Small workshops, schools and labs often need many copies of one printed part, or a part longer than a desktop printer. On an ordinary printer, someone must clear the bed after each job, and length is limited by the frame. We need a belt conveyor 3D printer for the bench. It prints on a moving belt, drops finished parts off the end unattended, and makes parts of any length.

We sell from a catalogue, to users who unpack the machine, plug it in and do their own upkeep with hand tools. It is a middle-priced product: cost matters, but not ahead of reliable unattended running. It stands indoors, works for days on end, and is within reach of pupils. Mains parts must therefore lie behind screwed covers, and touchable metal near them must be earthed.

We have a general machine shop with sheet-metal work, assembly and electronics benches. Outside suppliers do casting, moulding, extrusion, printing, finishing and circuit boards.

| Need | Target or limit |
|---|---|
| Volume | 1,500 a year |
| Printed section | at least 220 mm wide and 220 mm high, any length |
| Nozzle; heated bed | up to 300 °C; up to 90 °C |
| Head speed | 400 mm/s |
| Belt feed | at least 8 mm/s |
| Load on the heated bed | 30 N |
| Filament | 1.75 mm; spools up to 75 mm wide, hole 50 mm or more, 13 N |
| Supply | 230 V, IEC C14 inlet, at most 800 W |
| Size, with screen and spool holder, loose leads and filament tube aside | 800 long, 700 wide, 560 high |
| Mass | at most 20 kg, lifted by one person |
| Small parts | leave the belt without a hand |

## Design

**How steeply should the head lean?**

The belt carries the part along, so layers must lie on a slope. The angle settles most of the machine. A print 220 high needs 220/sin 45° = 311 mm of travel at 45°, but 440 at 30°, with longer rails. A steeper slope shortens the travel but lays the hot end down onto the belt. At 45° the heater's silicone sock clears the belt by about 2 mm when the nozzle touches. At 60° the same corner would be 0.6 mm inside it. I take 45°.

I want margin for brims and purge lines. The head is 45 wide between crossbar ends 296 apart, which gives 251 of travel. Up the slope I get 378, or 267 in height. The belt is 290 wide, so some 20 mm remains outside the nozzle's path on each side.

**A belt that stays flat and hot**

A coated fabric belt is cheap and bends round small rollers, but it stretches and insulates the print from the heater. I choose stainless spring steel 301, 0.15 thick, welded to a hoop and coated outside. Bending stress sets the roller: 193,000 × 0.15/63.65 = 455 MPa at 63.5 diameter. A 40 mm roller would give 721 MPa, twice in every lap. The weld is the fatigue risk, and I must test it.

The rollers are 597 apart. Two aluminium plates between them stand 2 mm above the rollers' tops, so the taut strip lies on the plates. Their edges are chamfered because the belt slides over them. Silicone spacers under the plates allow levelling and let the hot plate grow. Its 550 W pad warms 1.15 kg of aluminium by 70 K in 1.15 × 900 × 70/550 = 132 s, losses and belt aside.

The front axle slides in guides. A die spring at each end, squeezed 1.75 mm at 115 N/mm, gives 200 N in each run. The two tension screws also steer the belt, and four small track rollers stand 0.3 mm off its lower edges.

A motor outside the frame would add width and a second transmission. A NEMA 17 stepper with a 50:1 planetary gearbox fits inside the rear roller's 57.15 bore. An Oldham coupling passes torque to the tube, so the gearbox carries no belt load. The drive's rated 4 N m gives 4/0.0318 = 126 N at the belt. A 30 N part, the belt's weight and its pressure on the plates make about 45 N, or 13 N of drag at a friction of 0.3. Should friction on the drive roller be only 0.15, the belt would still not slip below about 85 N with the bed hot, when each run pulls 183 N, so grip is sufficient too.

At the discharge end, a bevelled aluminium ramp stands 0.5 mm from the belt as a scraper. Slots set that gap.

**Keeping the moving mass low**

If the cross-axis motor rode on the crossbar, it would add 0.37 kg to roughly 1 kg of crossbar and head. I use CoreXY instead: both motors stand at the gantry's foot and share the work through two 6 mm GT2 belts, in planes 16.6 apart. At 20 m/s² the slope axis needs 20 N, plus 7 N for weight. The motors give 52 N each, 104 N together. A 20-tooth pulley moves 40 mm a turn, so 400 mm/s is 10 turns a second along one axis.

With the power off, the crossbar would slide down under those 7 N. Each motor therefore has a brake that a spring clamps when the current fails. One brake would not do, since the crossbar could still sink while the head ran aside. Each has to hold 3.5 N × 6.4 mm = 0.022 N m, and is rated 0.4.

The crossbar runs on two size 12 profile rails. For the head I compared a third rail with two 8 mm rods. The rail alone weighs 208 g over 320 mm and still needs a beam behind it, while the rods weigh 252 g and are the beam. The rods win. Their weakness is that the nozzle hangs 81 mm from their middle, so fast reversals tilt it.

The feed motor rides on the head, because a remote one would have to push filament through the long tube. Its 5:1 gears give 0.25 N m, about 70 N on the filament as long as the gears' teeth hold. A thin-necked plate carries extruder and hot end. A strain gauge on the neck feels the nozzle touch the belt, which homes the slope axis without a switch.

**A frame from sawn lengths**

Side beams of 20 × 80 profile and cross members of 20 × 40 make the base. The sloping beams have their own section, with a thicker inner wall that takes threads; 3,000 beams a year justify the die. Each beam's foot is held by a single M4 screw in a tail plate, so the foot acts as a hinge. The steady hold comes from aluminium uprights at 241 mm up the slope. About 5 kg leaning 200 mm forward is 10 N m, which they take as 58 N.

Processes follow shape and number. Bearings, stubs and bushes sit in seats machined in 6061; the axle and stubs are turned from free-cutting steel. Uprights, brackets and the electronics case are laser cut and, where needed, bent. The head cover, screen case, spool tube and its nut are ABS mouldings, with draft and parting lines designed in. The blowers' duct has two curved hollow horns that no straight core could leave, so it is printed in nylon powder.

**Mains inside a belt loop**

The space inside the loop is otherwise idle, so the electronics case goes there. Mains enters through a fused, switched C14 inlet under a screwed cover. Outside that cover and the case it runs only in two sheathed leads, with plugs coded differently, and in the bed's silicone pad. Earth wires reach the left side beam, the tray and both of the bed's plates. Paint and anodising insulate, so screws alone would not surely earth the rest. The inlet's cover therefore stands on toothed washers, and the lid's screws have them under their heads, all on metal ground bare. The profiles are anodised in the bar and machined afterwards, so the screws that join the base's beams, two at each joint, bear on bare seats and run in bare threads. A fan moves 7 m³/h beside the belt; some 30 W of losses in steady printing warm that air by 13 K, and full load warms it more. The head cable and filament tube arch together from the left sloping beam; whether they follow freely into the farthest corners is to be tested.

The inlet's two-pole switch cuts everything, but it sits on the spool side, away from the screen. A red stop button therefore sits at the front of the right side beam, below the screen. It opens a relay on the motion board that feeds the motors, their brakes, the head and the control of the bed's relay, so no mains runs to the button. Turned out again, it starts nothing until the screen is told to. Mains stays on as far as the bed's relay; should that have failed shut, only the inlet's switch cuts the bed, and the pad's thermostat and thermal fuse limit its heat. This hazard stays open: the button must also open a second relay in the bed's mains, which isn't in the model yet.

**Building and mending it**

The left beam takes the cross members, the wired case and the bed. The rollers go in, the belt slides on from the right, and the right beam closes the frame. The gantry is built separately, set on top and locked by the uprights. With the machine raised and the belt slackened, the case drops out downward and leaves sideways. The price of this order is that a new belt means taking off the gantry and the right beam. Hand tools are enough for that, but whether users manage it is to be tried.

**Check against the brief**

- Section: met, 251 wide and 267 high. Length is endless, but long parts need a support beyond the ramp.
- Nozzle at 300 °C: an 85 W cartridge, hardened nozzle and titanium heat break are chosen for it; to be tested.
- Bed at 90 °C: to be tested at the belt's surface, not only at the pad.
- Head speed: the drives are rated for 400 mm/s; print quality at that speed is to be tested because of the head's tilt.
- Belt feed: met, 18°/s × 31.8 mm = 10 mm/s.
- Bed load of 30 N: met for the drive, 13 N of drag against 85 N of grip. The plate sinks about 30/(4 × 100) = 0.08 mm on its four silicone spacers, more at an edge; what that does to the layers is to be tested.
- Filament and spool: met. The tube has 84 mm between its collars, and 13 N stresses its neck by 1.5 MPa at most.
- Supply: not shown. 550 W for the bed and 200/0.88 = 227 W for the electronics make 777 W, but the 0.88 is assumed, and the heating pad's tolerance could use up the remaining 23 W. Its maker must confirm a close enough tolerance, or the pad must be weaker; then the draw is to be tested.
- Size: met, 699 × 592 × 507; the camera's plug makes the width 625.
- Mass: met at an estimated 17 kg; even a kilogram more leaves room.
- Mains safety: missed. The terminals lie behind screwed covers, but the bed's pad and two sheathed leads lie outside them and rely on their insulation. All three need screwed covers, earthed where they are metal; the room for these is to be worked out. Earth and insulation are to be tested.
- Small parts leaving alone: to be tested with thin prints at the 0.5 mm gap.
- Days of unattended running: not shown. The laps that the belt must last have to be worked out, and its weld tested for them.
- Pupils' reach: open. The hot nozzle, the bed and the moving crossbar have no guard in the model. One must be designed, or the buyer asked whether warnings and supervision will do.
- Volume: the processes suit 1,500 a year. Cost: not costed.

The model below still lacks the three mains covers and the bed's second relay; release waits for them and for the decision on a guard.

design.py (build123d, millimetres) builds the pieces and their assembly, and ends with product, the parts list, where each made piece names the folder of its shop programs. Part 1 of 5:

FILE: design.py
"""Belt conveyor 3D printer: a CoreXY stage at 45 degrees over an endless steel belt.

The product's x runs from the discharge end to the rear, y across (+y is the spool side, called left).
The gantry has axes of its own: X across, Y up the slope, Z out of the slope. The head's are the same, about the filament.
"""

import functools
import math
from typing import NamedTuple

from build123d import *


# ---- Screws, by thread size
PITCH = {2: 0.4, 2.5: 0.45, 3: 0.5, 4: 0.7, 5: 0.8, 6: 1}
TAP_DRILL = {2: 1.6, 2.5: 2.05, 3: 2.5, 4: 3.3, 5: 4.2, 6: 5}
CLEARANCE = {2: 2.4, 2.5: 2.9, 3: 3.4, 4: 4.5, 5: 5.5}
HEAD_ROOM = {3: 6, 4: 7.5, 5: 9}
SUNK_HEAD = 2.24  # ISO 10642 head over thread size
TIGHT = 0.02  # N7: seats that grip a bearing's ring are so much smaller, small ones half as much
CLINCH_D, CLINCH_BODY = {3: 4.2, 4: 5.4}, {3: (6.3, 1.5), 4: (7.9, 2)}  # shanks of clinch nuts and standoffs, and the nuts' bodies
FLANGE_NUT_H, RING_T, RING_L, EARTH_WASHER_T, LID_WASHER_T = 4.6, 0.75, 17, 1.5, 0.4  # the earth studs' M4 nuts, ring terminals and toothed washers

# ---- Aluminium profile, series 20 with a 6 mm V slot
CELL = 20
SLOT_W, SLOT_VEE, SLOT_LIP, SLOT_ROOM, SLOT_DEPTH = 6.2, 1.1, 1.6, 11, 6.3
PROFILE_WALL, PROFILE_WEB, PROFILE_R = 1.8, 1.15, 1.5  # the web is measured square to a face, from its middle
RAIL_WALL = 4  # the sloping beams' plain inner face, beside its one slot
SEAT_DEPTH = 6.4  # screw heads sit on the slot's floor
END_THREAD, PLUG_D, PLUG_L = 15, 4.5, 6

# ---- Base
BASE_L, BASE_W, BASE_H, FOOT_H = 600, 430, 80, 15
OUTER, MIDDLE, INNER = BASE_W / 2, BASE_W / 2 - CELL / 2, BASE_W / 2 - CELL  # faces and middle of the side beams
BASE_TOP, AXIS_Z = FOOT_H + BASE_H, FOOT_H + BASE_H / 2
FRONT_MEMBER, FLAT_MEMBER, REAR_MEMBER = 84.5, 234.5, 478.5
MEMBER_TOP = AXIS_Z + CELL
FOOT_X, FOOT_D, FOOT_SEAT = (65.5, 533), (17.5, 14.5), 4.2
CAP_SCREW_Z = 1.5 * CELL
FRONT_CAP_L, FRONT_CAP_SEAT, TENSION_SEAT = 28.5, 6, 8
REAR_CAP_L, REAR_CAP_SEAT, REAR_CAP_SWEEP = 43.6, 8, 40
GUIDE_T, GUIDE_H, GUIDE_X = 6.35, 38, (-8, 47)
GUIDE_SCREWS = [(x, z) for x in (9, 39) for z in (-CELL / 2, CELL / 2)]
TENSION_TRAVEL = (-3, 10)  # of the front axle, about its place
DIE_SPRING_D, DIE_SPRING_FREE, DIE_SPRING_SET = 8, 15, 1.75  # at 115 N/mm each run pulls 200 N, and 183 N with the bed hot
AXLE_SLOT_W, AXLE_SLOT_DEPTH = 11.2, 16
INLET_X, INLET_CUT, INLET_SCREW = 150, (47.5, 27.5), 20  # cut-out of an IEC 60320 C14 inlet with switch and fuse
INLET_COVER, INLET_EAR, CORD_D = (32, 70, 26), 14, 6
BUSHING_HOLE, BUSHING_FLATS, BUSHING_PANEL, BUSHING_HEAD, BUSHING_HEAD_T, BUSHING_LENGTH = 11.1, 10, 2.4, 14.1, 6, 15  # the mains lead's strain relief bushing

# ---- Conveyor
FRONT_ROLLER, REAR_ROLLER = 13, 610
ROLLER_D, ROLLER_BORE, ROLLER_SEAT, ROLLER_L = 63.5, 57.15, 57.8, 340
CONVEYOR_W, CONVEYOR_T = 290, 0.15
EDGE_ROLLER, EDGE_PLAY, EDGE_POST_D, EDGE_POST_L = (5, 17, 7), 0.3, 12.7, 10  # track rollers beside the lower run guide the belt's edges
EDGE_Y = (CONVEYOR_W + EDGE_ROLLER[1]) / 2 + EDGE_PLAY
HUB_D, HUB_L, HUB_BORE = ROLLER_SEAT - 0.05, 14, 28
HUB_SCREW_Y, HUB_SCREW_ANGLES, HUB_SCREW_SUNK = 163, (31, 151, 271), 0.25
BEARING_BORE, BEARING_D, BEARING_W = 15, 32, 9  # 6002
BEARING_Y = ROLLER_L / 2 - BEARING_W
CIRCLIP_D, CIRCLIP_SLOT = 14.3, 1.1  # groove for DIN 471, 15 x 1
AXLE_BAR, AXLE_END_D, AXLE_END_Y = 19.05, 10, 210  # the belt tilts it 3 minutes of arc in its bearings
STUB_DEPTH, STUB_FLAT, STUB_COLLAR_D = 14, 6.5, 19
STUB_FLANGE_D, STUB_FLANGE_Y, STUB_BORE, STUB_SLOT_Y, STUB_SLOT_W = 53, (149, 153), 7, 177, 4.5
GEARED_MOTOR_L, GEARBOX_D, GEARBOX_L, GEARBOX_SHAFT_D, GEARBOX_SHAFT_L, GEARBOX_RATIO = 40, 42, 42, 8, 20, 50
KEY_W, KEY_L, KEY_TOP = 3, 12, 5.2  # DIN 6885, 3 x 3
COUPLING_D, COUPLING_HUB_L, SLIDER_L, TENON_W, TENON_H, COUPLING_FLOAT = 32, 12, 14, 7, 5, 1  # Oldham coupling, size 32
DISC_Y, DISC_L = 33, 10

# ---- Bed
PLATE_T, PLATE_W, BED_SPACER, BED_SCREW_Y = 4.76, 326, 9, 153
PLATE_CHAMFER = 0.4  # the belt slides over the plates' ends
PLATE_Z = MEMBER_TOP + BED_SPACER  # the screws level the plates on silicone spacers, 2 above the rollers, so that the stiff, taut belt lies on them
CONVEYOR_TOP, BED_END_R = PLATE_Z + PLATE_T + CONVEYOR_T, 400
COLD_X, HOT_X = (60, 233), (236, 510)
COLD_SCREWS, HOT_SCREWS = (FRONT_MEMBER, FLAT_MEMBER - CELL / 2), (FLAT_MEMBER + CELL / 2, REAR_MEMBER)
PLATE_EARTH_X, FRAME_EARTH_AT = 325, (234, 45)
COLD_EARTH_X, COLD_EARTH_AT = 194, (220, 85)  # the cold plate's earth stud, and where its wire meets the left side beam
LOOM_Y, LOOM_Z = 179, 80  # where the cables are tied to the rear cross beam
PAD_X, PAD_W, PAD_T, MAT_X, MAT_T = (262, 505), 270, 1.5, (262, 462), 8
PAD_BOSS = ((264, 284), (131, 141), 8)  # where the heater's lead is moulded on

# ---- Electronics case, inside the belt's loop
SHEET_T, SHEET_CHAMFER = 1.52, 0.3
TRAY_X, TRAY_W, TRAY_LIP, TRAY_EAR_Y, TRAY_SCREW_Y, EAR_SPACER = (255.5, 467.5), 380, 19, 168, 179, 4
TRAY_FLOOR = AXIS_Z - CELL - EAR_SPACER
TRAY_Z = TRAY_FLOOR - SHEET_T
POST_L, POSTS = 35, [(x, y) for x in (288, 456) for y in (-180, 180)]
LID_Z, LID_GAP, GROMMET_D = TRAY_FLOOR + POST_L, 0.5, 14
PORT_Z, TRAY_GROMMET_Y, LID_GROMMETS = 42.3, -172, [(432, 172), (432, -172)]
SOCKET_Y, SOCKET_CUT, SOCKET_L, MAINS_PLUG_L = {"mains": 153, "bed": 177}, (19, 11), 18, 28
CASE_FAN_AT, CASE_FAN_SIDE, CASE_FAN_HOLES = (320, -167), 40, 32  # it draws in beside the belt's right edge
VENT_W, VENT_PITCH, OUTLET_AT, OUTLET_SLOTS, OUTLET_L = 3.4, 5.4, (402, 168), 14, 32  # the air leaves beside the left edge
SUPPLY_AT, SUPPLY_SIZE, SUPPLY_HOLES = (402, 35), (215, 115, 30), (150, 50)
RELAY_AT, RELAY_PITCH, EARTH_STUDS = (300, 100), 47.6, [(345, 156), (345, 180)]
BOARD_T, BOARD_AT, BOARD_SIZE, BOARD_HOLES, BOARD_STANDOFF = 1.6, (301, -78), (130, 76), (120, 66), 8

MOTION_PLUGS = {"supply": (46, -28), "left motor": (22, -32), "conveyor": (-4, -32), "right motor": (-30, -32), "head": (59, -8), "relay": (58, 14),
                "bed": (46, 32), "run-out": (33, 32), "light": (-24, 32), "host": (-40.8, 32), "fan": (-58, 10), "stop": (-58, 22)}

# ---- Ramp, uprights, spool arm
RAMP_LIP_ANGLE, RAMP_ANGLE, RAMP_W = 21, 59, 316  # the lip lies so far above the front roller's axis
RAMP_GAP, RAMP_LAND, RAMP_BEVEL, RAMP_PLAY = 0.5, 0.3, 25, 6  # its slots set the lip to the belt
RAMP_EAR_X, RAMP_EAR_Y, RAMP_SCREW_X, RAMP_SCREW_Y = (28, 72), 190, (38, 62), 181
RAMP_BRACKET = (40, 24, 33)  # long, wide, and its top
UPRIGHT_T, UPRIGHT_X, UPRIGHT_W, UPRIGHT_PITCH, UPRIGHT_END, UPRIGHT_SCREW_Y = 3.04, 425.5, 50, 30, 261, 241
ARM_T, ARM_Y, ARM_X, ARM_ANGLE, ARM_W, ARM_L, ARM_RIB, ARM_SCREW_X = 2.28, 193, (172, 212), 60, 42, 153, 11, (179, 205)
SPOOL_ALONG, SPOOL_ACROSS = 130, 19.3  # the tube's axis on the arm, from the foot of its front edge
SPOOL_D, SPOOL_BORE, SPOOL_L, SPOOL_HEX, SPOOL_FLANGE, SPOOL_THREAD, SPOOL_PITCH, SPOOL_SPIGOT = 31.5, 26.6, 92, 33, 4, 30, 1.5, 9
SPOOL_NUT_HEX, SPOOL_NUT_H = 37, 7

# ---- Screen and camera
SCREEN_AT, SCREEN_TILT, SCREEN_SIZE, SCREEN_WALL, DRAFT = (99.3, -236, 97.5), 56, (138, 78, 32), 2, 1
GLASS_AT, GLASS_SIZE, GLASS_T, LCD_SIZE = (-2.5, 41), (119, 65), 1, (106, 58, 4)
PORTS = [((19.8, 34.6), (2.4, 17.6)), ((45.6, 61.8), (4.6, 17.9))]  # two USB-A and one RJ45: along the slope, and from the back
TAB_SLOTS = [((2.4, 4.4), (11, 21)), ((73.6, 75.6), (11, 21))]
SCREEN_SCREW_X, SCREEN_SCREW_Z, BACK_FLANGE = 60, 17, 22
HOST_X, HOST_SIZE, HOST_HOLES, HOST_STANDOFF = 23.5, (85, 56), [(x, y) for x in (-15, 43) for y in (15, 64)], 18
HOST_GROMMET = (-42, 22)
BRACKET_X, BRACKET_SCREW_X, BRACKET_WING, BRACKET_WING_END, BRACKET_TAB = (82, 168), (89, 161), (-265, -219), 135, 52
BRACKET_SCREWS = [(-9, 40), (21, 40)]  # in the screen's back
CAMERA_AT, CAMERA_YAW, CAMERA_TILT, CLIP_X = (258.5, -217, 128.5), -45, 12, (235, 274)
BUTTON_X, BUTTON_BOX, BUTTON_LUG = 45, (46, 40), (16, 4.5)  # the stop button's box: side and depth, and its lugs' width and thickness

# ---- Gantry
SLOPE, SLOPE_L, SLOPE_H = 45, 560, 40
RAIL_Y, RAIL_PITCH, RAIL_END = (70, 490), 25, 10
RAIL_HOLES = range(RAIL_Y[0] + RAIL_END, RAIL_Y[1], RAIL_PITCH)
RAIL_W, RAIL_H, RAIL_SEAT, BLOCK_H, BLOCK_L, BLOCK_HOLES = 12, 8, 3.5, 13, 34.7, (15, 20)  # miniature rail 12, standard block
STOP_T, STOP_WEB, STOP_LEG, STOP_REACH, STOP_PLAY, STOP_R = 9.53, 8, 5, 18, 0.4, 1.6
GUSSET_T, GUSSET_OUTLINE = 2.28, [(1, 1.5), (68, 1.5), (68, 20), (20, 60.3), (1, 60.3)]  # from the corner: inward, down the slope
GUSSET_TOP_SCREWS, GUSSET_SIDE_SCREWS = (35.5, 60), (27, 52)
TIE_Y, SENSOR_Y, SENSOR_PITCH, SENSOR_T = 6, 299, 26, 12
LIGHT_SIZE = (280, 8, 3)  # on the top beam, between the belts

# ---- CoreXY drive: GT2 belts, 6 wide, on wheels of 20 teeth
BELT_PITCH, BELT_W, BELT_BACK, BELT_LAND, BELT_TOOTH, TEETH = 2, 6, 0.38, 0.26, 0.7, 20
WHEEL_R = TEETH * BELT_PITCH / math.tau
WHEEL_X, MOTOR_Y, CORNER_Y = 168, 46, 530
IDLER_W, IDLER_FLANGE, IDLER_PLAY, SPACER_D, SPACER_BORE = 9.8, 18, 0.25, 7.94, 5.1
SPACER_L = (SLOPE_H - 2 * IDLER_W) / 3
BELT_Z = (SPACER_L + IDLER_W) / 2  # the left motor's belt lies so far above the gantry's middle, the right one's below
NEMA_SIDE, NEMA_HOLES, NEMA_PILOT, MOTOR_L, MOTOR_SHAFT = 42.3, 31, 22, 48, 32  # NEMA 17
BRAKE_D, BRAKE_L = 36, 30  # on the motors' backs: they hold the crossbar when the power is off
MOUNT_T, MOUNT_Y, MOUNT_REACH, MOUNT_PLAY = 2.28, (24, 69), 147.5, 3
MOTOR_Z = {1: 22.5, -1: 9}  # faces of the left and the right motor
MOUNT_SCREW_Y, TONGUE_X, OVERRUN = (35, 57), (177, 181.5), 0.3  # the crossbar meets the tongues so far past the nozzle's touch
TAIL_SCREW_X, TAIL_CORNER, GANTRY_SCREW_Y = (580, 592), (598, 77), 18
PULLEY_HUB, PULLEY_L = 7, 16

# ---- Crossbar
BLOCK_Y, ROD_Y, RUN_Y = 193.5, 201, 192
ROD_D, ROD_Z, ROD_L = 8, 18.5, 320
ROD_SEAT, ROD_FLOAT, FLOAT_DEPTH = ROD_D + 0.02, 0.4, 12.2  # one seat of each end is oblong: that rod takes its pitch from the head's bushes
END_X, END_Y, END_Z = (148, INNER - BLOCK_H), (177, 208), 24
END_BACK, END_FRONT, END_WINDOW, END_R, WINDOW_R = 4, 3.5, 159.5, 3.3, 2.5
END_POCKET = BELT_Z + IDLER_W / 2
ROD_DEPTH, ROD_SCREW_X = 12.5, (152, 157.5)
TOOTHED_AT, SMOOTH_AT = (WHEEL_X, RUN_Y + WHEEL_R), (WHEEL_X - 2 * WHEEL_R, RUN_Y - WHEEL_R)

# ---- Head
HEAD_Y, HEAD_W, TIP_Z, TIP_D = 172, 45, -81, 0.9
X_TRAVEL = END_X[0] - HEAD_W / 2
Y_DOWN = (CONVEYOR_TOP - BASE_TOP) * math.sqrt(2) - (HEAD_Y - TIP_D / 2 + TIP_Z)  # the nozzle meets the belt
Y_UP = RAIL_Y[1] - BLOCK_Y - BLOCK_L / 2
BUSH_D, BUSH_L, BUSH_Y, BUSH_PRESS = 12, 12, ROD_Y - HEAD_Y, 0.04  # s7 in H7
BUSH_BORE = ROD_D + 0.03  # both bushes of a rod are pressed in on one mandrel, which sizes them in line
CARRIAGE_W, CARRIAGE_Y, CARRIAGE_Z, RIB_Z = 41, (20.5, 39.5), (-28, 27.4), 4.5
CLAMP_Y, CLAMP_SCREW_Z, SEAT_W, SEAT_Z = 17.6, (0, 15.5), 13, 12  # the sensing plate sits on three pads, with the belts' lanes between them
RIB_Y, BELT_CLAMP_X, BELT_CLAMP_SIZE, GRIP_W, GRIP_DEPTH, GRIP_Z = 19.6, 14, (13, 26), 1.2, 0.5, (4.8, 12.6)  # the belts' toothed clamps
EDGE_SCREWS = [(-6, 36.7), (6, 36.7)]  # for the cover above and the blower bracket below
SWITCH_Y, SWITCH_PITCH, SWITCH_POCKET, PLUNGER_TIP, PLUNGER_PUSH = 32.2, 6.5, (-11, 8.5), 5.9, 0.75  # it trips within 0.5
SWITCH_X = PLUNGER_TIP - PLUNGER_PUSH - HEAD_W / 2
HEAD_BOARD_SIZE, HEAD_BOARD_Z, HEAD_BOARD_GAP, HEAD_BOARD_SCREW_Z = (36, 57), -3, 3, (-8, 8)
HEAD_PLUGS = {"link": (0, 21), "motor": (-9.5, -21.5), "heater": (9, -24), "thermistor": (14.5, -11), "fan": (-14.5, -11), "blowers": (-14.5, -1), "switch": (14.5, -1),
              "gauge": (-14.5, 11.6)}
SENSE_W, SENSE_T, SENSE_NECK, SENSE_Z, FOOT_Z = 40, 4, 3, (-14.5, 20), (-34, -28)
SINK_D, SINK_CORE, SINK_FLANGE, SINK_FINS, SINK_FIN, SINK_GAP, SINK_SCREW_X = 22, 9, 6, 6, 1, 2, 7.5
SINK_L = SINK_FLANGE + SINK_FINS * (SINK_FIN + SINK_GAP)
BREAK_HOT, BREAK_NECK, BREAK_COLD, BREAK_SPIGOT = 5, 3, 9.5, 3
BREAK_NECK_D, BREAK_NECK_R, BREAK_SPIGOT_D, FILAMENT_WAY, LEAD_IN_D, BLOCK_GAP = 2.8, 0.5, 4.6, 2, 3, 2.5
BLOCK_TOP = FOOT_Z[0] - SINK_L - BLOCK_GAP
HEATER_BLOCK, HEATER_Y, HEATER_D = ((-10, 10), (-5, 11.5), (-11.5, 0)), 7, 6
THERMISTOR_AT, SOCK_T, SOCK_LIP = (-6.5, -3.5), 1.2, 0.6
EXTRUDER_W, EXTRUDER_Y, EXTRUDER_TOP, EXTRUDER_FLOOR, EXTRUDER_SCREWS = 40, (-7, 13), 8.5, 9.7, [(-15.5, 7), (15.5, 7)]
MODULE, PINION_TEETH, WHEEL_TEETH, GRIP_TEETH, SHIFT = 0.5, 10, 50, 17, 0.4
PANCAKE_Z, PANCAKE_D, PANCAKE_L, PANCAKE_EARS, PANCAKE_TURN, PANCAKE_PILOT = -6, 36, 18, 43.85, 40, 16  # round NEMA 14
GEAR_X = MODULE * GRIP_TEETH / 2
GEAR_Z = PANCAKE_Z - math.sqrt((MODULE * (PINION_TEETH + WHEEL_TEETH) / 2) ** 2 - GEAR_X**2)
EARS = [(s * PANCAKE_EARS / 2 * math.cos(math.radians(PANCAKE_TURN)), PANCAKE_Z + s * PANCAKE_EARS / 2 * math.sin(math.radians(PANCAKE_TURN))) for s in (1, -1)]
GEAR_GAP, GEAR_ROOM, MOTOR_PLATE_T, SMALL_BEARING = 5, 5.6, 3.42, (5, 8, 2.5)  # MF85
MOTOR_PLATE_Y = EXTRUDER_Y[0] - GEAR_GAP
PIVOT, PIN_D, LEVER_Y, FORK_Y, FORK_Z, LEVER_OPEN = (-8.5, 3), 3, (-6.7, 9.6), (-2.7, 6.7), -14.8, 4
PIVOT_PIN_L, IDLER_PIN_L, NEEDLE_CAGE = 28, 16, (5, 9)  # hardened dowels DIN 6325, and a needle cage K 3 x 5 x 9 in the idler gear
LEVER_LOBES = [(PIVOT, 3.5), ((-8.5, -14), 3.5), ((-GEAR_X, GEAR_Z), 3.2)]
LEVER_ROOM = [(PIVOT, 3.9), ((-8, -7), 5)]
LEVER_KNEE, THUMB_END, THUMB_R, THUMB_HOLE = (-10.5, 14.5), 20, 3.3, 6  # a thumb opens the lever with 26 to 38 N
DOWELS, DOWEL_D, DOWEL_L, DOWEL_IN = [(12.5, -3), (-16.3, -14.3)], 2.5, 12, 4.2  # they keep the drive gear's two bearings in line
SPRING_AT, SPRING_X, SPRING_D, SPRING_WIRE, SPRING_FREE, SPRING_COILS = (3, -11.6), (-15.2, -6.7), 4.8, 0.9, 10.7, 5  # 50 N, and 31 N on the filament
COLLET_D, COLLET_L, TUBE_D, TUBE_DEPTH = 6.5, 5, 4, 13  # for PTFE tube, 4 outside
BLOWER_AT, BLOWER_SIDE, BLOWER_T, BLOWER_HOLES = (6, -44.5), 40, 10.5, 35
WEB_T, WEB_Y, WEB_TAB_W = 1.21, 27.5, 28
FAN_Z, FAN_SIDE, FAN_T, FAN_HOLES = -47, 25, 10, 20
DUCT_TOP, DUCT_ROOM_Y, DUCT_CORNERS = -64.6, 16.5, (3.4, 6.5)
DUCT_ARCH, ARCH_R, ARCH_BLEND = [(6.8, -74.6), (3, -69.6)], 5, 2
DUCT_WAY = [(-64.5, (23.5, 31.5), (-8, 20)), (-72, (17.9, 26.4), (-4.4, 17.5)), (-75.8, (14.3, 18.6), (-0.6, 11.4))]  # the air's way, which ends in a short straight outlet
DUCT_ROWS = [(-63.1, (21.3, 34), (-15, 32)), (-72, (16.7, 29.3), (-7, 23.2)), (-77, (11.8, 19.8), (-2.5, 14.5))]  # z, and one horn's x and y
COVER_FRONT, COVER_Z, COVER_R, COVER_KNEE, COVER_WALL, COVER_BACK = 53, (-63, 29), 42, -27, 1.6, (29, 34.5)
FAN_VENT_Z, BOARD_VENT_Z, RELIEF_Y, RELIEF_D = -42, -4, 46, 7
LINK_D = 4  # the head's cable: two thin-walled cores of 0.5 mm2, and a twisted pair

LEFT_RIGHT = (1, -1)
PLUS_X, PLUS_Y, PLUS_Z, MINUS_X, MINUS_Y, MINUS_Z = (1, 0, 0), (0, 1, 0), (0, 0, 1), (-1, 0, 0), (0, -1, 0), (0, 0, -1)
LOW = (Align.CENTER, Align.CENTER, Align.MIN)


# ================================================================ Features that many pieces share
def sin(degrees):
    return math.sin(math.radians(degrees))


def cos(degrees):
    return math.cos(math.radians(degrees))


def tan(degrees):
    return math.tan(math.radians(degrees))


def both(size):
    return -size / 2, size / 2


def grid(dx, dy, about=(0, 0)):
    return [(about[0] + x, about[1] + y) for x in both(dx) for y in both(dy)]


def aim(at, way, across=None):
    """The place at a point whose z points one way, and whose x across."""
    return Plane(origin=at, z_dir=way, x_dir=across).location


def block(xs, ys, zs, mode=Mode.ADD):
    with Locations((min(xs), min(ys), min(zs))):
        Box(abs(xs[1] - xs[0]), abs(ys[1] - ys[0]), abs(zs[1] - zs[0]), align=Align.MIN, mode=mode)


def barrel(at, way, d, length, mode=Mode.ADD):
    with Locations(aim(at, way)):
        Cylinder(d / 2, length, align=LOW, mode=mode)


def polygon(points, radius=0):
    with BuildSketch() as outline:
        Polygon(*points, align=None)
        if radius:
            fillet(outline.vertices(), radius)
    return outline.sketch


def rounded(xs, ys, radius):
    return polygon([(xs[0], ys[0]), (xs[1], ys[0]), (xs[1], ys[1]), (xs[0], ys[1])], radius)


def lobes(circles):
    """The taut outline round circles ((x, y), r) that are listed anticlockwise."""
    def touch(a, b):
        way = Vector(b[0]) - Vector(a[0])
        out = way.normalized().rotate(Axis.Z, -math.degrees(math.acos((a[1] - b[1]) / way.length)))
        return [Vector(centre) + out * r for centre, r in (a, b)]

    with BuildSketch() as outline:
        Polygon(*[point for a, b in zip(circles, circles[1:] + circles[:1]) for point in touch(a, b)], align=None)
        for centre, r in circles:
            with Locations(centre):
                Circle(r)
    return outline.sketch


def folded(points, t):
    """The section of a sheet along its middle line, bent at an inside radius of one thickness."""
    with BuildSketch() as section:
        with BuildLine():
            FilletPolyline(*points, radius=1.5 * t)
        trace(line_width=t)
    return section.sketch


def along_x(sketch, xs, mode=Mode.ADD):
    """Extrudes a sketch of (y, z)."""
    extrude(Plane.YZ.offset(min(xs)) * sketch, abs(xs[1] - xs[0]), dir=PLUS_X, mode=mode)


def along_y(sketch, ys, mode=Mode.ADD):
    """Extrudes a sketch of (x, z)."""
    extrude(Plane.XZ.offset(-min(ys)) * sketch, abs(ys[1] - ys[0]), dir=PLUS_Y, mode=mode)


def along_z(sketch, zs, mode=Mode.ADD):
    extrude(Plane.XY.offset(min(zs)) * sketch, abs(zs[1] - zs[0]), dir=PLUS_Z, mode=mode)


def turned(points, mode=Mode.ADD):
    """Revolves a half section of (radius, z)."""
    revolve(Plane.XZ * polygon(points), Axis.Z, mode=mode)


def hexagon(flats, zs, mode=Mode.ADD):
    along_z(polygon([(flats / math.sqrt(3) * cos(a), flats / math.sqrt(3) * sin(a)) for a in range(0, 360, 60)]), zs, mode)


def sleeve(outer, bore, length):
    with BuildPart() as ring:
        Cylinder(outer / 2, length, align=LOW)
        Hole(bore / 2)
    return ring.part


class Bore(NamedTuple):
    """A hole from a point on a face: drilled, "flat" bottomed or "reamed"; with a thread, or a countersink of that diameter."""

    at: tuple
    along: tuple
    d: float
    depth: float
    kind: str = "drilled"
    thread: float = 0
    thread_depth: float = 0
    sink: float = 0


def tapped(at, along, size, length, through=False):
    return Bore(at, along, TAP_DRILL[size], length + (0 if through else 2 * PITCH[size]), thread=size, thread_depth=length)


def sunk(at, along, size, depth, below=0):
    return Bore(at, along, CLEARANCE[size], depth, sink=SUNK_HEAD * size + 2 * below)


def seated(at, along, size, depth, seat):
    return [Bore(at, along, HEAD_ROOM[size], seat, "flat"), Bore(at, along, CLEARANCE[size], depth)]


def drill(bores):
    """Holes of one size are cut as one pattern."""
    patterns = {}
    for bore in bores:
        patterns.setdefault(bore[2:], []).append(aim(bore.at, bore.along))
    for (d, depth, _, thread, thread_depth, sink), places in patterns.items():
        with Locations(*places):
            if thread:
                Cylinder(thread / 2, thread_depth, align=LOW, mode=Mode.SUBTRACT)
            if depth > thread_depth:
                Cylinder(d / 2, depth, align=LOW, mode=Mode.SUBTRACT)
            if sink:
                Cone(sink / 2, 0.5, sink / 2 - 0.5, align=LOW, mode=Mode.SUBTRACT)


def pierce(points, d, z, t):
    """Plain holes through a flat sheet that lies from z to z + t."""
    drill([Bore((x, y, z), PLUS_Z, d, t) for x, y in points])


GANTRY = aim((BASE_L, 0, BASE_TOP), (sin(SLOPE), 0, cos(SLOPE)), PLUS_Y)
HEAD = GANTRY * Pos(0, HEAD_Y, 0)
SCREEN = aim(SCREEN_AT, (-sin(SCREEN_TILT), 0, cos(SCREEN_TILT)), MINUS_Y)


def side_view(y, z):
    """A point (Y, Z) of the gantry, as the product's (x, z)."""
    point = (GANTRY * Pos(0, y, z)).position
    return point.X, point.Z


# ================================================================ Frame
SLOT_FLANK = [(SLOT_W / 2 + SLOT_VEE, 0), (SLOT_W / 2, SLOT_VEE), (SLOT_W / 2, SLOT_LIP), (SLOT_ROOM / 2, SLOT_LIP),
              (SLOT_ROOM / 2, (CELL - SLOT_ROOM) / 2 - PROFILE_WEB), (CELL / 2 - SLOT_DEPTH - PROFILE_WEB, SLOT_DEPTH)]
SLOT = [(a, CELL / 2 - deep) for a, deep in SLOT_FLANK + [(-a, deep) for a, deep in SLOT_FLANK[::-1]]]  # across the slot, and out from the cell's middle


def profile_section(cells):
    """Outline, voids and core centres of a profile 20 wide and so many cells high, as (y, z)."""
    half, top = CELL / 2, cells * CELL / 2
    centres = [CELL * k + half - top for k in range(cells)]
    side = [(half, -top), *[(out, z - a) for z in centres for a, out in SLOT], (half, top), *[(a, centres[-1] + out) for a, out in SLOT]]
    ledge = half - SLOT_ROOM / 2 - PROFILE_WALL
    quarter = [(half - PROFILE_WALL, ledge), (half - ledge - PROFILE_WEB, ledge), (half - SLOT_DEPTH - PROFILE_WEB, SLOT_DEPTH)]
    void = quarter + [(-y, z) for y, z in quarter[::-1]]
    void += [(-y, -z) for y, z in void]
    return side + [(-y, -z) for y, z in side], [[(y, z + centre + half) for y, z in void] for centre in centres[:-1]], [(0, z) for z in centres]


def slope_section(out):
    """20 x 40 with two slots in the face that looks out, along y, and one for the rail in the other."""
    half, floor = CELL / 2, CELL / 2 - SLOT_DEPTH
    plain, (void,), cores = profile_section(2)
    outline = plain[: len(plain) // 2] + [(-half, CELL), *[(-y, a) for a, y in SLOT], (-half, -CELL), *plain[-len(SLOT):]]
    middle = [(max(y, PROFILE_WALL - floor), z) for y, z in void if y > -floor]
    near = SLOT_ROOM / 2 + PROFILE_WALL
    chamber = [(RAIL_WALL - half, near), (RAIL_WALL - half, CELL - RAIL_WALL - PROFILE_WEB), (-floor, half + floor - PROFILE_WEB), (-floor, near)]
    face = lambda points, up=1: [(out * y, up * z) for y, z in points][:: out * up]
    return face(outline), [face(middle), face(chamber), face(chamber, -1)], cores


def profile(outline, voids, cores):
    with BuildSketch() as section:
        Polygon(*outline, align=None)
        fillet([v for v in section.vertices() if abs(v.X) + abs(v.Y) > (len(cores) + 1) * CELL / 2 - 0.1], PROFILE_R)
        for void in voids:
            Polygon(*void, align=None, mode=Mode.SUBTRACT)
        with Locations(*cores):
            Circle(TAP_DRILL[5] / 2, mode=Mode.SUBTRACT)
    return section.sketch


def end_threads(length, heights):
    return [tapped((x, 0, z), way, 5, END_THREAD) for x, way in ((0, PLUS_X), (length, MINUS_X)) for z in heights]


MEMBER_SCREWS = [(x, z) for x in (FRONT_MEMBER, REAR_MEMBER) for z in both(CELL)] + [(FLAT_MEMBER + x, CELL / 2) for x in both(CELL)]


def side_beam_holes(side):
    holes = end_threads(BASE_L, (-CAP_SCREW_Z, CAP_SCREW_Z))
    for size, places in ((5, MEMBER_SCREWS), (4, GUIDE_SCREWS)):
        holes += [bore for x, z in places for bore in seated((x, side * CELL / 2, z), (0, -side, 0), size, CELL, SEAT_DEPTH)]
    if side > 0:
        holes += [Bore((INLET_X, CELL / 2, z), MINUS_Y, CLEARANCE[3], CELL) for z in (-INLET_SCREW, INLET_SCREW)]
    return holes


def axle_slot():
    return rounded((-CELL, FRONT_ROLLER + TENSION_TRAVEL[1] + AXLE_SLOT_W / 2), both(AXLE_SLOT_W), AXLE_SLOT_W / 2 - 1)


def inlet_window():
    return rounded([INLET_X + x for x in both(INLET_CUT[0])], both(INLET_CUT[1]), 2)


def side_beam(side):
    with BuildPart() as beam:
        along_x(profile(*profile_section(4)), (0, BASE_L))
        along_y(axle_slot(), (-side * CELL / 2, side * (AXLE_SLOT_DEPTH - CELL / 2)), Mode.SUBTRACT)
        if side > 0:
            along_y(inlet_window(), both(CELL), Mode.SUBTRACT)
        drill(side_beam_holes(side))
    return beam.part


def make_side_beam_left():
    return side_beam(1)


def make_side_beam_right():
    return side_beam(-1)


CROSS_BEAM_HOLES, LOWER_BEAM_HOLES = end_threads(2 * INNER, both(CELL)), end_threads(2 * INNER, [0])


@functools.cache
def make_cross_beam():
    with BuildPart() as beam:
        along_x(profile(*profile_section(2)), (0, 2 * INNER))
        drill(CROSS_BEAM_HOLES)
    return beam.part


def make_lower_beam():
    with BuildPart() as beam:
        along_x(profile(*profile_section(1)), (0, 2 * INNER))
        drill(LOWER_BEAM_HOLES)
    return beam.part


SLOPE_SCREWS = [(CELL / 2, CELL / 2), (SLOPE_L - CELL / 2, CELL / 2), (SLOPE_L - CELL / 2, -CELL / 2)]
SLOPE_FOOT = [(0, 0), (0, -SLOPE_H / 2), (SLOPE_H / 2 / tan(SLOPE), -SLOPE_H / 2)]  # cut off, to stand on the side beam


def slope_beam_holes(out):
    return [*[bore for x, z in SLOPE_SCREWS for bore in seated((x, out * CELL / 2, z), (0, -out, 0), 5, CELL, SEAT_DEPTH)],
            *[tapped((x, -out * CELL / 2, -CELL / 2), (0, out, 0), 4, RAIL_WALL, through=True) for x in (GANTRY_SCREW_Y, *MOUNT_SCREW_Y)],
            *[Bore((SLOPE_L, 0, z), MINUS_X, PLUG_D, PLUG_L + 0.5, "reamed") for z in both(CELL)]]


def slope_beam(out):
    with BuildPart() as beam:
        along_x(profile(*slope_section(out)), (0, SLOPE_L))
        along_y(polygon(SLOPE_FOOT), both(CELL), Mode.SUBTRACT)
        drill(slope_beam_holes(out))
    return beam.part


def make_slope_beam_left():
    return slope_beam(-1)


def make_slope_beam_right():
    return slope_beam(1)


FRONT_CAP_HOLES = [*[bore for z in (-CAP_SCREW_Z, CAP_SCREW_Z) for bore in seated((-FRONT_CAP_L, 0, z), PLUS_X, 5, FRONT_CAP_L, FRONT_CAP_L - FRONT_CAP_SEAT)],
                   Bore((-FRONT_CAP_L, 0, 0), PLUS_X, DIE_SPRING_D + 1, FRONT_CAP_L - TENSION_SEAT, "flat"), Bore((-FRONT_CAP_L, 0, 0), PLUS_X, CLEARANCE[4], FRONT_CAP_L)]


def front_cap_outline():
    with BuildSketch() as outline:
        with BuildLine():
            rim = ThreePointArc((0, BASE_H / 2), (-FRONT_CAP_L, 0), (0, -BASE_H / 2))
            Line(rim @ 1, rim @ 0)
        make_face()
    return outline.sketch


@functools.cache
def make_front_cap():
    with BuildPart() as cap:
        along_y(front_cap_outline(), both(CELL))
        drill(FRONT_CAP_HOLES)
    return cap.part


def rear_cap_outline():
    """Its shoulder is square to the slope, and bears the sloping beam's end."""
    r, sweep = BASE_H / 2, REAR_CAP_SWEEP
    centre = REAR_CAP_L - r
    leave = (centre + r * cos(sweep), r * sin(sweep))
    run = (leave[0] + r - leave[1]) / (sin(sweep) + cos(sweep))
    with BuildSketch() as outline:
        with BuildLine():
            ThreePointArc((centre, -r), (REAR_CAP_L, 0), leave)
            Polyline(leave, (leave[0] - run * sin(sweep), leave[1] + run * cos(sweep)), (0, r), (0, -r), (centre, -r))
        make_face()
    return outline.sketch


def rear_cap_holes(side):
    stub_x, screw_y = REAR_ROLLER - BASE_L, side * (STUB_DEPTH - CELL) / 2
    return [Bore((stub_x, -side * CELL / 2, 0), (0, side, 0), BEARING_BORE, STUB_DEPTH + 0.5, "reamed", sink=BEARING_BORE + 1),
            *[bore for z in (-CAP_SCREW_Z, CAP_SCREW_Z) for bore in seated((REAR_CAP_L, 0, z), MINUS_X, 5, REAR_CAP_L, REAR_CAP_L - REAR_CAP_SEAT)],
            Bore((REAR_CAP_L, screw_y, 0), MINUS_X, 6, 15, "flat"),
            tapped((REAR_CAP_L - 15, screw_y, 0), MINUS_X, 5, REAR_CAP_L - 15 - stub_x - STUB_FLAT, through=True)]


def rear_cap(side):
    with BuildPart() as cap:
        along_y(rear_cap_outline(), both(CELL))
        drill(rear_cap_holes(side))
    return cap.part


def make_rear_cap_left():
    return rear_cap(1)


def make_rear_cap_right():
    return rear_cap(-1)


GUIDE_HOLES = [tapped((x, y, GUIDE_T), MINUS_Z, 4, GUIDE_T, through=True) for x, y in GUIDE_SCREWS]


@functools.cache
def make_tension_guide():
    with BuildPart() as guide:
        with BuildSketch():
            add(rounded(GUIDE_X, both(GUIDE_H), 2))
            with Locations((GUIDE_X[0] + BASE_H / 2, 0)):
                Circle(BASE_H / 2, mode=Mode.INTERSECT)
            SlotCenterPoint((FRONT_ROLLER + sum(TENSION_TRAVEL) / 2, 0), (FRONT_ROLLER + TENSION_TRAVEL[1], 0), AXLE_END_D + 0.2, mode=Mode.SUBTRACT)
        extrude(amount=GUIDE_T)
        drill(GUIDE_HOLES)
    return guide.part


UPRIGHT_LOW_SCREWS = grid(UPRIGHT_PITCH, CELL, (UPRIGHT_X, AXIS_Z))


@functools.cache
def make_upright():
    """Drawn flat, as the side view shows it."""
    front, rear = (UPRIGHT_X + x for x in both(UPRIGHT_W))
    peak = side_view(UPRIGHT_END, SLOPE_H / 2 - 1)
    with BuildPart() as upright:
        along_z(polygon([(front, FOOT_H), (rear, FOOT_H), (rear, peak[1] - (rear - peak[0])), peak, (front, peak[1] - (peak[0] - front))], 1.5), (0, UPRIGHT_T))
        pierce(UPRIGHT_LOW_SCREWS + [side_view(UPRIGHT_SCREW_Y, z) for z in both(CELL)], CLEARANCE[5], 0, UPRIGHT_T)
    return upright.part


GUSSET_SCREWS = [(x, CELL / 2) for x in GUSSET_TOP_SCREWS] + [(CELL / 2, y) for y in GUSSET_SIDE_SCREWS]


@functools.cache
def make_gusset():
    with BuildPart() as gusset:
        along_z(polygon(GUSSET_OUTLINE, 2), (0, GUSSET_T))
        pierce(GUSSET_SCREWS, CLEARANCE[4], 0, GUSSET_T)
        pierce([(OUTER - WHEEL_X, SLOPE_L - CORNER_Y)], 5.2, 0, GUSSET_T)
    return gusset.part


STOP_HOLES = [Bore((CELL / 2, s * (SLOPE_H / 2 + STOP_LEG), STOP_T / 2), (0, -s, 0), CLEARANCE[4], STOP_LEG) for s in LEFT_RIGHT]


def stop_outline():
    return rounded((-STOP_WEB, STOP_REACH), both(SLOPE_H + 2 * STOP_LEG), 1)


def stop_opening():
    return rounded((0, STOP_REACH + STOP_LEG), both(SLOPE_H + STOP_PLAY), STOP_R)


@functools.cache
def make_y_stop():
    """Straddles the sloping beam at the rail's top: its screws draw the legs onto the raw profile, and the block runs against its web."""
    with BuildPart() as stop:
        along_z(stop_outline(), (0, STOP_T))
        along_z(stop_opening(), (0, STOP_T), Mode.SUBTRACT)
        drill(STOP_HOLES)
    return stop.part


def motor_mount(side):
    """A shelf for the motor, with slots to tension its belt. Its tongue takes the motors' pull if the nozzle's touch is missed."""
    top, leg = MOTOR_Z[side], side * (INNER - MOUNT_T / 2)
    with BuildPart() as mount:
        along_y(folded([(side * MOUNT_REACH, top - MOUNT_T / 2), (leg, top - MOUNT_T / 2), (leg, -SLOPE_H)], MOUNT_T), MOUNT_Y)
        along_x(rounded(MOUNT_Y, (2 - CELL, top + 5), 2), (0, side * INNER), Mode.INTERSECT)
        along_z(rounded(sorted(side * x for x in TONGUE_X), (MOTOR_Y, END_Y[0] + Y_DOWN - OVERRUN), 0.5), (top - MOUNT_T, top))
        with BuildSketch(Plane.XY.offset(top)):
            with Locations((side * WHEEL_X, MOTOR_Y)):
                SlotCenterToCenter(MOUNT_PLAY, NEMA_PILOT + 0.4, rotation=90)
                with GridLocations(NEMA_HOLES, NEMA_HOLES, 2, 2):
                    SlotCenterToCenter(MOUNT_PLAY, CLEARANCE[3], rotation=90)
        extrude(amount=-MOUNT_T, mode=Mode.SUBTRACT)
        drill([Bore((side * INNER, y, -CELL / 2), (-side, 0, 0), CLEARANCE[4], MOUNT_T) for y in MOUNT_SCREW_Y])
    return mount.part


def make_motor_mount_left():
    return motor_mount(1)


def make_motor_mount_right():
    return motor_mount(-1)


@functools.cache
def make_tail_plate():
    """Ties the gantry's foot to the side beam, on which it is screwed before the belt goes on. Drawn flat, as the side view shows it."""
    (rear, low), top = TAIL_CORNER, MOUNT_Y[0] - 0.5
    peak, nose = side_view(top, -1), side_view(top, 3 - CELL)
    with BuildPart() as tail:
        along_z(polygon([(nose[0], low), (rear, low), (rear, peak[1] - (rear - peak[0])), peak, nose], 2), (0, MOUNT_T))
        pierce([*[(x, BASE_TOP - CELL / 2) for x in TAIL_SCREW_X], side_view(GANTRY_SCREW_Y, -CELL / 2)], CLEARANCE[4], 0, MOUNT_T)
    return tail.part


LIP_R = ROLLER_D / 2 + CONVEYOR_T + RAMP_GAP
RAMP_LIP = aim((FRONT_ROLLER - LIP_R * cos(RAMP_LIP_ANGLE), 0, AXIS_Z + LIP_R * sin(RAMP_LIP_ANGLE)), (-sin(RAMP_ANGLE), 0, cos(RAMP_ANGLE)), (cos(RAMP_ANGLE), 0, sin(RAMP_ANGLE)))
RAMP_SCREWS = [(x, s * RAMP_SCREW_Y) for s in LEFT_RIGHT for x in RAMP_SCREW_X]


def ramp_sheet():
    t, floor = SHEET_T, FOOT_H + SHEET_T / 2
    top = (RAMP_LIP * Pos(0, 0, t / 2)).position
    with BuildPart() as ramp:
        along_y(folded([(top.X, top.Z), (top.X - (top.Z - floor) / tan(RAMP_ANGLE), floor), (RAMP_EAR_X[1], floor)], t), both(RAMP_W))
        fillet(ramp.edges().filter_by(lambda e: abs(e.length - t) < 0.01 and e.center().Z > top.Z - t), 3)
        along_z(rounded(RAMP_EAR_X, both(2 * RAMP_EAR_Y), 3), (FOOT_H, FOOT_H + t))
        with BuildSketch(Plane.XY.offset(FOOT_H)):
            with Locations(*RAMP_SCREWS):
                SlotCenterToCenter(RAMP_PLAY, CLEARANCE[4])
        extrude(amount=t, mode=Mode.SUBTRACT)
    return ramp.part


def make_ramp():
    """Its lip is bevelled outside, and lifts small prints off the belt as a scraper does."""
    with BuildPart() as ramp:
        add(ramp_sheet())
        with Locations(RAMP_LIP * Pos(0, 0, RAMP_LAND) * Rot(0, RAMP_BEVEL, 0)):
            Box(CELL, 2 * RAMP_W, 2 * SHEET_T, align=LOW, mode=Mode.SUBTRACT)
    return ramp.part


@functools.cache
def make_ramp_bracket():
    """Drawn from the left beam's inner face. The ramp is screwed under it."""
    t, (length, width, top), shelf = SHEET_T, RAMP_BRACKET, FOOT_H + SHEET_T
    xs = both(RAMP_SCREW_X[1] - RAMP_SCREW_X[0])
    with BuildPart() as bracket:
        along_x(folded([(-t / 2, top), (-t / 2, shelf + t / 2), (-width, shelf + t / 2)], t), both(length))
        drill([Bore((x, 0, FOOT_H + CELL / 2), MINUS_Y, CLEARANCE[4], t) for x in xs])
        pierce([(x, RAMP_SCREW_Y - INNER) for x in xs], CLINCH_D[4], shelf, t)
    return bracket.part


INLET_COVER_BACK = -CELL - INLET_COVER[2]
INLET_COVER_SCREWS = [(CELL / 2, y) for y in both(INLET_COVER[1] + INLET_EAR + 1)]


def cord_hole():
    with BuildSketch() as hole:
        Circle(BUSHING_HOLE / 2)
        Rectangle(2 * BUSHING_HOLE, BUSHING_FLATS, mode=Mode.INTERSECT)
    return hole.sketch

def make_inlet_cover():
    """A box over the inlet's tabs, screwed to the side beam. Drawn about the inlet's flange."""
    t, (w, length, _) = SHEET_T, INLET_COVER
    back, ear, end, side, tip = INLET_COVER_BACK + t / 2, -CELL - EARTH_WASHER_T - t / 2, (length - t) / 2, (w - t) / 2, length / 2 + INLET_EAR
    with BuildPart() as cover:
        along_x(folded([(-tip, ear), (-end, ear), (-end, back), (end, back), (end, ear), (tip, ear)], t), both(w))
        for s in LEFT_RIGHT:
            block((s * (w / 2 - 2 * t), s * w), both(2 * length), (INLET_COVER_BACK, INLET_COVER_BACK + 2.5 * t), Mode.SUBTRACT)
        along_y(folded([(-side, -CELL - 0.3), (-side, back), (side, back), (side, -CELL - 0.3)], t), both(length - 5 * t))
        along_z(cord_hole(), (INLET_COVER_BACK, INLET_COVER_BACK + t), Mode.SUBTRACT)
        pierce(INLET_COVER_SCREWS, CLEARANCE[4], -CELL - EARTH_WASHER_T - t, t)
    return cover.part


# ================================================================ Conveyor
def radial(z, angle, r):
    return (r * cos(angle), r * sin(angle), z), (-cos(angle), -sin(angle), 0)


def roller_holes(rings):
    return [sunk(*radial(z, a, ROLLER_D / 2), 3, (ROLLER_D - ROLLER_BORE) / 2 + 0.2, HUB_SCREW_SUNK) for z in rings for a in HUB_SCREW_ANGLES]


FRONT_RINGS, DRIVE_RINGS = (-HUB_SCREW_Y, HUB_SCREW_Y), (-HUB_SCREW_Y, HUB_SCREW_Y, DISC_Y)
FRONT_SEATS, DRIVE_SEATS = {1: HUB_L + 0.5, -1: HUB_L + 0.5}, {1: ROLLER_L / 2 - DISC_Y + DISC_L / 2 + 1, -1: HUB_L + 0.5}  # how deep each end is bored


def roller_seat(end, depth):
    return [(r, end * (ROLLER_L / 2 - z)) for r, z in ((ROLLER_SEAT / 2 + 0.5, 0), (ROLLER_SEAT / 2, 0.5), (ROLLER_SEAT / 2, depth), (ROLLER_BORE / 2, depth + 1))]


def roller(rings, seats):
    with BuildPart() as tube:
        Cylinder(ROLLER_D / 2, ROLLER_L)
        chamfer(tube.edges().filter_by(GeomType.CIRCLE), 0.5)
        turned([(0, ROLLER_L / 2), *roller_seat(1, seats[1]), *roller_seat(-1, seats[-1])[::-1], (0, -ROLLER_L / 2)], Mode.SUBTRACT)
        drill(roller_holes(rings))
    return tube.part


def make_front_roller():
    return roller(FRONT_RINGS, FRONT_SEATS)


def make_drive_roller():
    return roller(DRIVE_RINGS, DRIVE_SEATS)


def rim_threads(z):
    return [tapped(*radial(z, a, HUB_D / 2), 3, 8) for a in (0, 120, 240)]


HUB_HOLES = rim_threads(HUB_SCREW_Y - ROLLER_L / 2)
HUB_OUTSIDE = [(HUB_D / 2 - 0.5, 0), (HUB_D / 2, -0.5), (HUB_D / 2, 0.5 - HUB_L), (HUB_D / 2 - 0.5, -HUB_L)]
HUB_INSIDE = [(BEARING_D / 2 + 0.5, 0), ((BEARING_D - TIGHT) / 2, -0.5), ((BEARING_D - TIGHT) / 2, -BEARING_W), (HUB_BORE / 2, -BEARING_W), (HUB_BORE / 2, -HUB_L)]


@functools.cache
def make_roller_hub():
    with BuildPart() as hub:
        turned(HUB_OUTSIDE + HUB_INSIDE[::-1])
        drill(HUB_HOLES)
    return hub.part


TENON_TOP = DISC_L / 2 + TENON_H
DISC_OUTSIDE = [(COUPLING_D / 2 - 0.5, TENON_TOP), (COUPLING_D / 2, TENON_TOP - 0.5), (COUPLING_D / 2, DISC_L / 2),
                (HUB_D / 2 - 0.5, DISC_L / 2), (HUB_D / 2, DISC_L / 2 - 0.5), (HUB_D / 2, 0.5 - DISC_L / 2), (HUB_D / 2 - 0.5, -DISC_L / 2)]
DISC_HOLES = rim_threads(0)


def make_drive_disc():
    """Its tenon is the Oldham coupling's second half: the gearbox gives it torque, and bears none of the roller."""
    with BuildPart() as disc:
        turned([(0, TENON_TOP), *DISC_OUTSIDE, (0, -DISC_L / 2)])
        for s in LEFT_RIGHT:
            block(both(HUB_D), (s * TENON_W / 2, s * HUB_D), (DISC_L / 2, TENON_TOP), Mode.SUBTRACT)
        drill(DISC_HOLES)
    return disc.part


JOURNAL_D = BEARING_BORE - 0.01  # g6: the ring stands still on it


def circlip_groove():
    turned([(CIRCLIP_D / 2, ROLLER_L / 2), (BEARING_BORE, ROLLER_L / 2), (BEARING_BORE, ROLLER_L / 2 + CIRCLIP_SLOT), (CIRCLIP_D / 2, ROLLER_L / 2 + CIRCLIP_SLOT)], Mode.SUBTRACT)


AXLE_SHOULDER = INNER - GUIDE_T - 0.15
AXLE_OUTSIDE = [(AXLE_END_D / 2 - 0.5, AXLE_END_Y), (AXLE_END_D / 2, AXLE_END_Y - 0.5), (AXLE_END_D / 2, AXLE_SHOULDER), (JOURNAL_D / 2 - 0.5, AXLE_SHOULDER),
                (JOURNAL_D / 2, AXLE_SHOULDER - 0.5), (JOURNAL_D / 2, BEARING_Y), (AXLE_BAR / 2, BEARING_Y)]
AXLE_HOLES = [tapped((AXLE_END_D / 2, 0, s * MIDDLE), MINUS_X, 4, AXLE_END_D, through=True) for s in LEFT_RIGHT]


def make_front_axle():
    with BuildPart() as axle:
        turned([(0, AXLE_END_Y), *AXLE_OUTSIDE, (AXLE_BAR / 2, 0), (0, 0)])
        circlip_groove()
        mirror(about=Plane.XY)
        drill(AXLE_HOLES)
    return axle.part


STUB_END = INNER + STUB_DEPTH
STUB_JOURNAL = [(JOURNAL_D / 2 - 0.5, STUB_END), (JOURNAL_D / 2, STUB_END - 0.5), (JOURNAL_D / 2, BEARING_Y), (STUB_COLLAR_D / 2, BEARING_Y)]
PLAIN_STUB_OUTSIDE = [*STUB_JOURNAL, (STUB_COLLAR_D / 2, BEARING_Y - 3)]
MOTOR_STUB_OUTSIDE = [*STUB_JOURNAL, (STUB_COLLAR_D / 2, STUB_FLANGE_Y[1]), (STUB_FLANGE_D / 2, STUB_FLANGE_Y[1]), (STUB_FLANGE_D / 2, STUB_FLANGE_Y[0])]
STUB_FLAT_Z = (INNER + 2, STUB_END - 2)
STUB_WAY = Bore((0, 0, STUB_FLANGE_Y[0]), PLUS_Z, STUB_BORE, STUB_END - STUB_FLANGE_Y[0])
MOTOR_STUB_HOLES = [Bore((x, y, STUB_FLANGE_Y[0]), PLUS_Z, CLEARANCE[3], STUB_FLANGE_Y[1] - STUB_FLANGE_Y[0]) for x, y in grid(NEMA_HOLES, NEMA_HOLES)]


def stub(outside, holes):
    """Drawn along the roller's axis, from the roller's middle. A set screw in the rear cap bears on its flat."""
    with BuildPart() as pin:
        turned([(0, STUB_END), *outside, (0, outside[-1][1])])
        circlip_groove()
        block((-BEARING_BORE, -STUB_FLAT), both(BEARING_BORE), STUB_FLAT_Z, Mode.SUBTRACT)
        drill(holes)
    return pin.part


def make_plain_stub():
    return stub(PLAIN_STUB_OUTSIDE, [])


def lead_slot():
    return rounded(both(STUB_SLOT_W), (STUB_SLOT_Y, STUB_END + 2 * STUB_SLOT_W), STUB_SLOT_W / 2 - 0.05)


def make_motor_stub():
    """The motor's lead comes out of its end while bearing and circlip go on, and is then laid over into the slot."""
    with BuildPart() as pin:
        add(stub(MOTOR_STUB_OUTSIDE, [STUB_WAY, *MOTOR_STUB_HOLES]))
        along_x(lead_slot(), (0, BEARING_BORE), Mode.SUBTRACT)
    return pin.part


EDGE_POST_OUTSIDE = [(4, EDGE_POST_L), (4, EDGE_POST_L - 1), (EDGE_POST_D / 2, EDGE_POST_L - 1)]


@functools.cache
def make_edge_post():
    """Its foot spans the cross beam's slot, and its nose bears on the inner ring only."""
    with BuildPart() as post:
        turned([(SPACER_BORE / 2, EDGE_POST_L), *EDGE_POST_OUTSIDE, (EDGE_POST_D / 2, 0), (SPACER_BORE / 2, 0)])
    return post.part


def conveyor_wraps():
    """Where the belt is curved, over the rear roller, the bed's two ends and the front roller: centre, inside radius, and the angles from and to."""
    bed = [((x, PLATE_Z + PLATE_T - BED_END_R), BED_END_R) for x in (HOT_X[1], COLD_X[0])]
    circles = [((REAR_ROLLER, AXIS_Z), ROLLER_D / 2), *bed, ((FRONT_ROLLER, AXIS_Z), ROLLER_D / 2)]
    leaves = [(math.degrees(math.atan2(b[1] - a[1], b[0] - a[0]) - math.acos((ra - rb) / math.dist(a, b)))) % 360 for (a, ra), (b, rb) in zip(circles, circles[1:] + circles[:1])]
    return [(centre, r, start, end) for (centre, r), start, end in zip(circles, [leaves[-1] - 360, *leaves], leaves)]


def make_conveyor_belt():
    """A hoop of flat strip, which the rollers bend elastically: 455 MPa."""
    with BuildPart() as belt:
        with BuildSketch(Plane.XZ):
            for out, mode in ((CONVEYOR_T, Mode.ADD), (0, Mode.SUBTRACT)):
                with BuildLine():
                    arcs = [CenterArc(centre, r + out, start, end - start) for centre, r, start, end in conveyor_wraps()]
                    for arc, following in zip(arcs, arcs[1:] + arcs[:1]):
                        Line(arc @ 1, following @ 0)
                make_face(mode=mode)
        extrude(amount=CONVEYOR_W / 2, both=True)
    return belt.part


def plate_holes(xs, sides=LEFT_RIGHT):
    return [sunk((x, s * BED_SCREW_Y, PLATE_T), MINUS_Z, 4, PLATE_T) for x in xs for s in sides]


COLD_HOLES = plate_holes(COLD_SCREWS) + plate_holes([COLD_EARTH_X], [1])
HOT_HOLES = plate_holes(HOT_SCREWS) + plate_holes([PLATE_EARTH_X], [1])


def plate_outline(span):
    return rounded(span, both(PLATE_W), 4)


def bed_plate(span, holes):
    with BuildPart() as plate:
        along_z(plate_outline(span), (0, PLATE_T))
        chamfer(plate.edges().filter_by(Plane.XY), PLATE_CHAMFER)
        drill(holes)
    return plate.part


def make_hot_plate():
    return bed_plate(HOT_X, HOT_HOLES)


def make_cold_plate():
    return bed_plate(COLD_X, COLD_HOLES)


# ================================================================ Electronics case and boards
SUPPLY_SCREWS = grid(*SUPPLY_HOLES[::-1], SUPPLY_AT)
RELAY_SCREWS = [(RELAY_AT[0], RELAY_AT[1] + y) for y in both(RELAY_PITCH)]
BOARD_SCREWS = grid(*BOARD_HOLES[::-1], BOARD_AT)
CASE_FAN_SCREWS = grid(CASE_FAN_HOLES, CASE_FAN_HOLES, CASE_FAN_AT)


def tray_vents():
    """The fan's grille and the outlet, both in the floor and clear of the belt."""
    with BuildSketch() as vents:
        for x in [VENT_PITCH * k for k in range(-3, 4)]:
            with Locations((CASE_FAN_AT[0] + x, CASE_FAN_AT[1])):
                SlotOverall(round(2 * math.sqrt((CASE_FAN_SIDE / 2 - 1) ** 2 - x**2)), VENT_W, rotation=90)
        with Locations(OUTLET_AT):
            with GridLocations(VENT_PITCH, 0, OUTLET_SLOTS, 1):
                SlotOverall(OUTLET_L, VENT_W, rotation=90)
    return vents.sketch


def make_tray():
    """Screwed from below, beside the belt, under the middle and the rear cross beam. With the belt slack the shut case drops out, and leaves sideways."""
    t = SHEET_T
    front, rear, lip, floor = TRAY_X[0] + t / 2, TRAY_X[1] - t / 2, MEMBER_TOP - CELL - t / 2, TRAY_Z + t / 2
    relief = TRAY_X[1] - 2.5 * t
    with BuildPart() as tray:
        along_y(folded([(TRAY_X[0] - TRAY_LIP, lip), (front, lip), (front, floor), (rear, floor), (rear, LID_Z - LID_GAP)], t), both(TRAY_W))
        for s in LEFT_RIGHT:
            block((relief, BASE_L), (s * (TRAY_EAR_Y - 2), s * TRAY_W), (0, BASE_TOP), Mode.SUBTRACT)
            block((relief, TRAY_X[1] + TRAY_LIP), (s * TRAY_EAR_Y, s * TRAY_W / 2), (TRAY_Z, TRAY_FLOOR))
        pierce([(HOT_SCREWS[0], y) for y in both(2 * TRAY_SCREW_Y)], CLEARANCE[4], lip - t / 2, t)
        pierce(SUPPLY_SCREWS + EARTH_STUDS + [(REAR_MEMBER, y) for y in both(2 * TRAY_SCREW_Y)], CLEARANCE[4], TRAY_Z, t)
        pierce(RELAY_SCREWS, CLINCH_D[4], TRAY_Z, t)
        pierce(BOARD_SCREWS + POSTS, CLINCH_D[3], TRAY_Z, t)
        pierce(CASE_FAN_SCREWS, CLEARANCE[3], TRAY_Z, t)
        along_z(tray_vents(), (TRAY_Z, TRAY_FLOOR), Mode.SUBTRACT)
        drill([Bore((TRAY_X[0], TRAY_GROMMET_Y, PORT_Z), PLUS_X, GROMMET_D, t)])
        for y in SOCKET_Y.values():
            block((TRAY_X[0], TRAY_X[0] + t), [y + v for v in both(SOCKET_CUT[0])], [PORT_Z + v for v in both(SOCKET_CUT[1])], Mode.SUBTRACT)
    return tray.part


def make_lid():
    t, end = SHEET_T, TRAY_W / 2 + LID_GAP + SHEET_T / 2
    with BuildPart() as lid:
        along_x(folded([(-end, TRAY_FLOOR), (-end, LID_Z + t / 2), (end, LID_Z + t / 2), (end, TRAY_FLOOR)], t), TRAY_X)
        pierce(POSTS, CLEARANCE[3], LID_Z, t)
        pierce(LID_GROMMETS, GROMMET_D, LID_Z, t)
    return lid.part


def bare_board(size, holes):
    with BuildPart() as board:
        along_z(rounded(both(size[0]), both(size[1]), 2), (0, BOARD_T))
        pierce(holes, 3.2, 0, BOARD_T)
    return board.part


def make_motion_board():
    return bare_board(BOARD_SIZE, grid(*BOARD_HOLES))
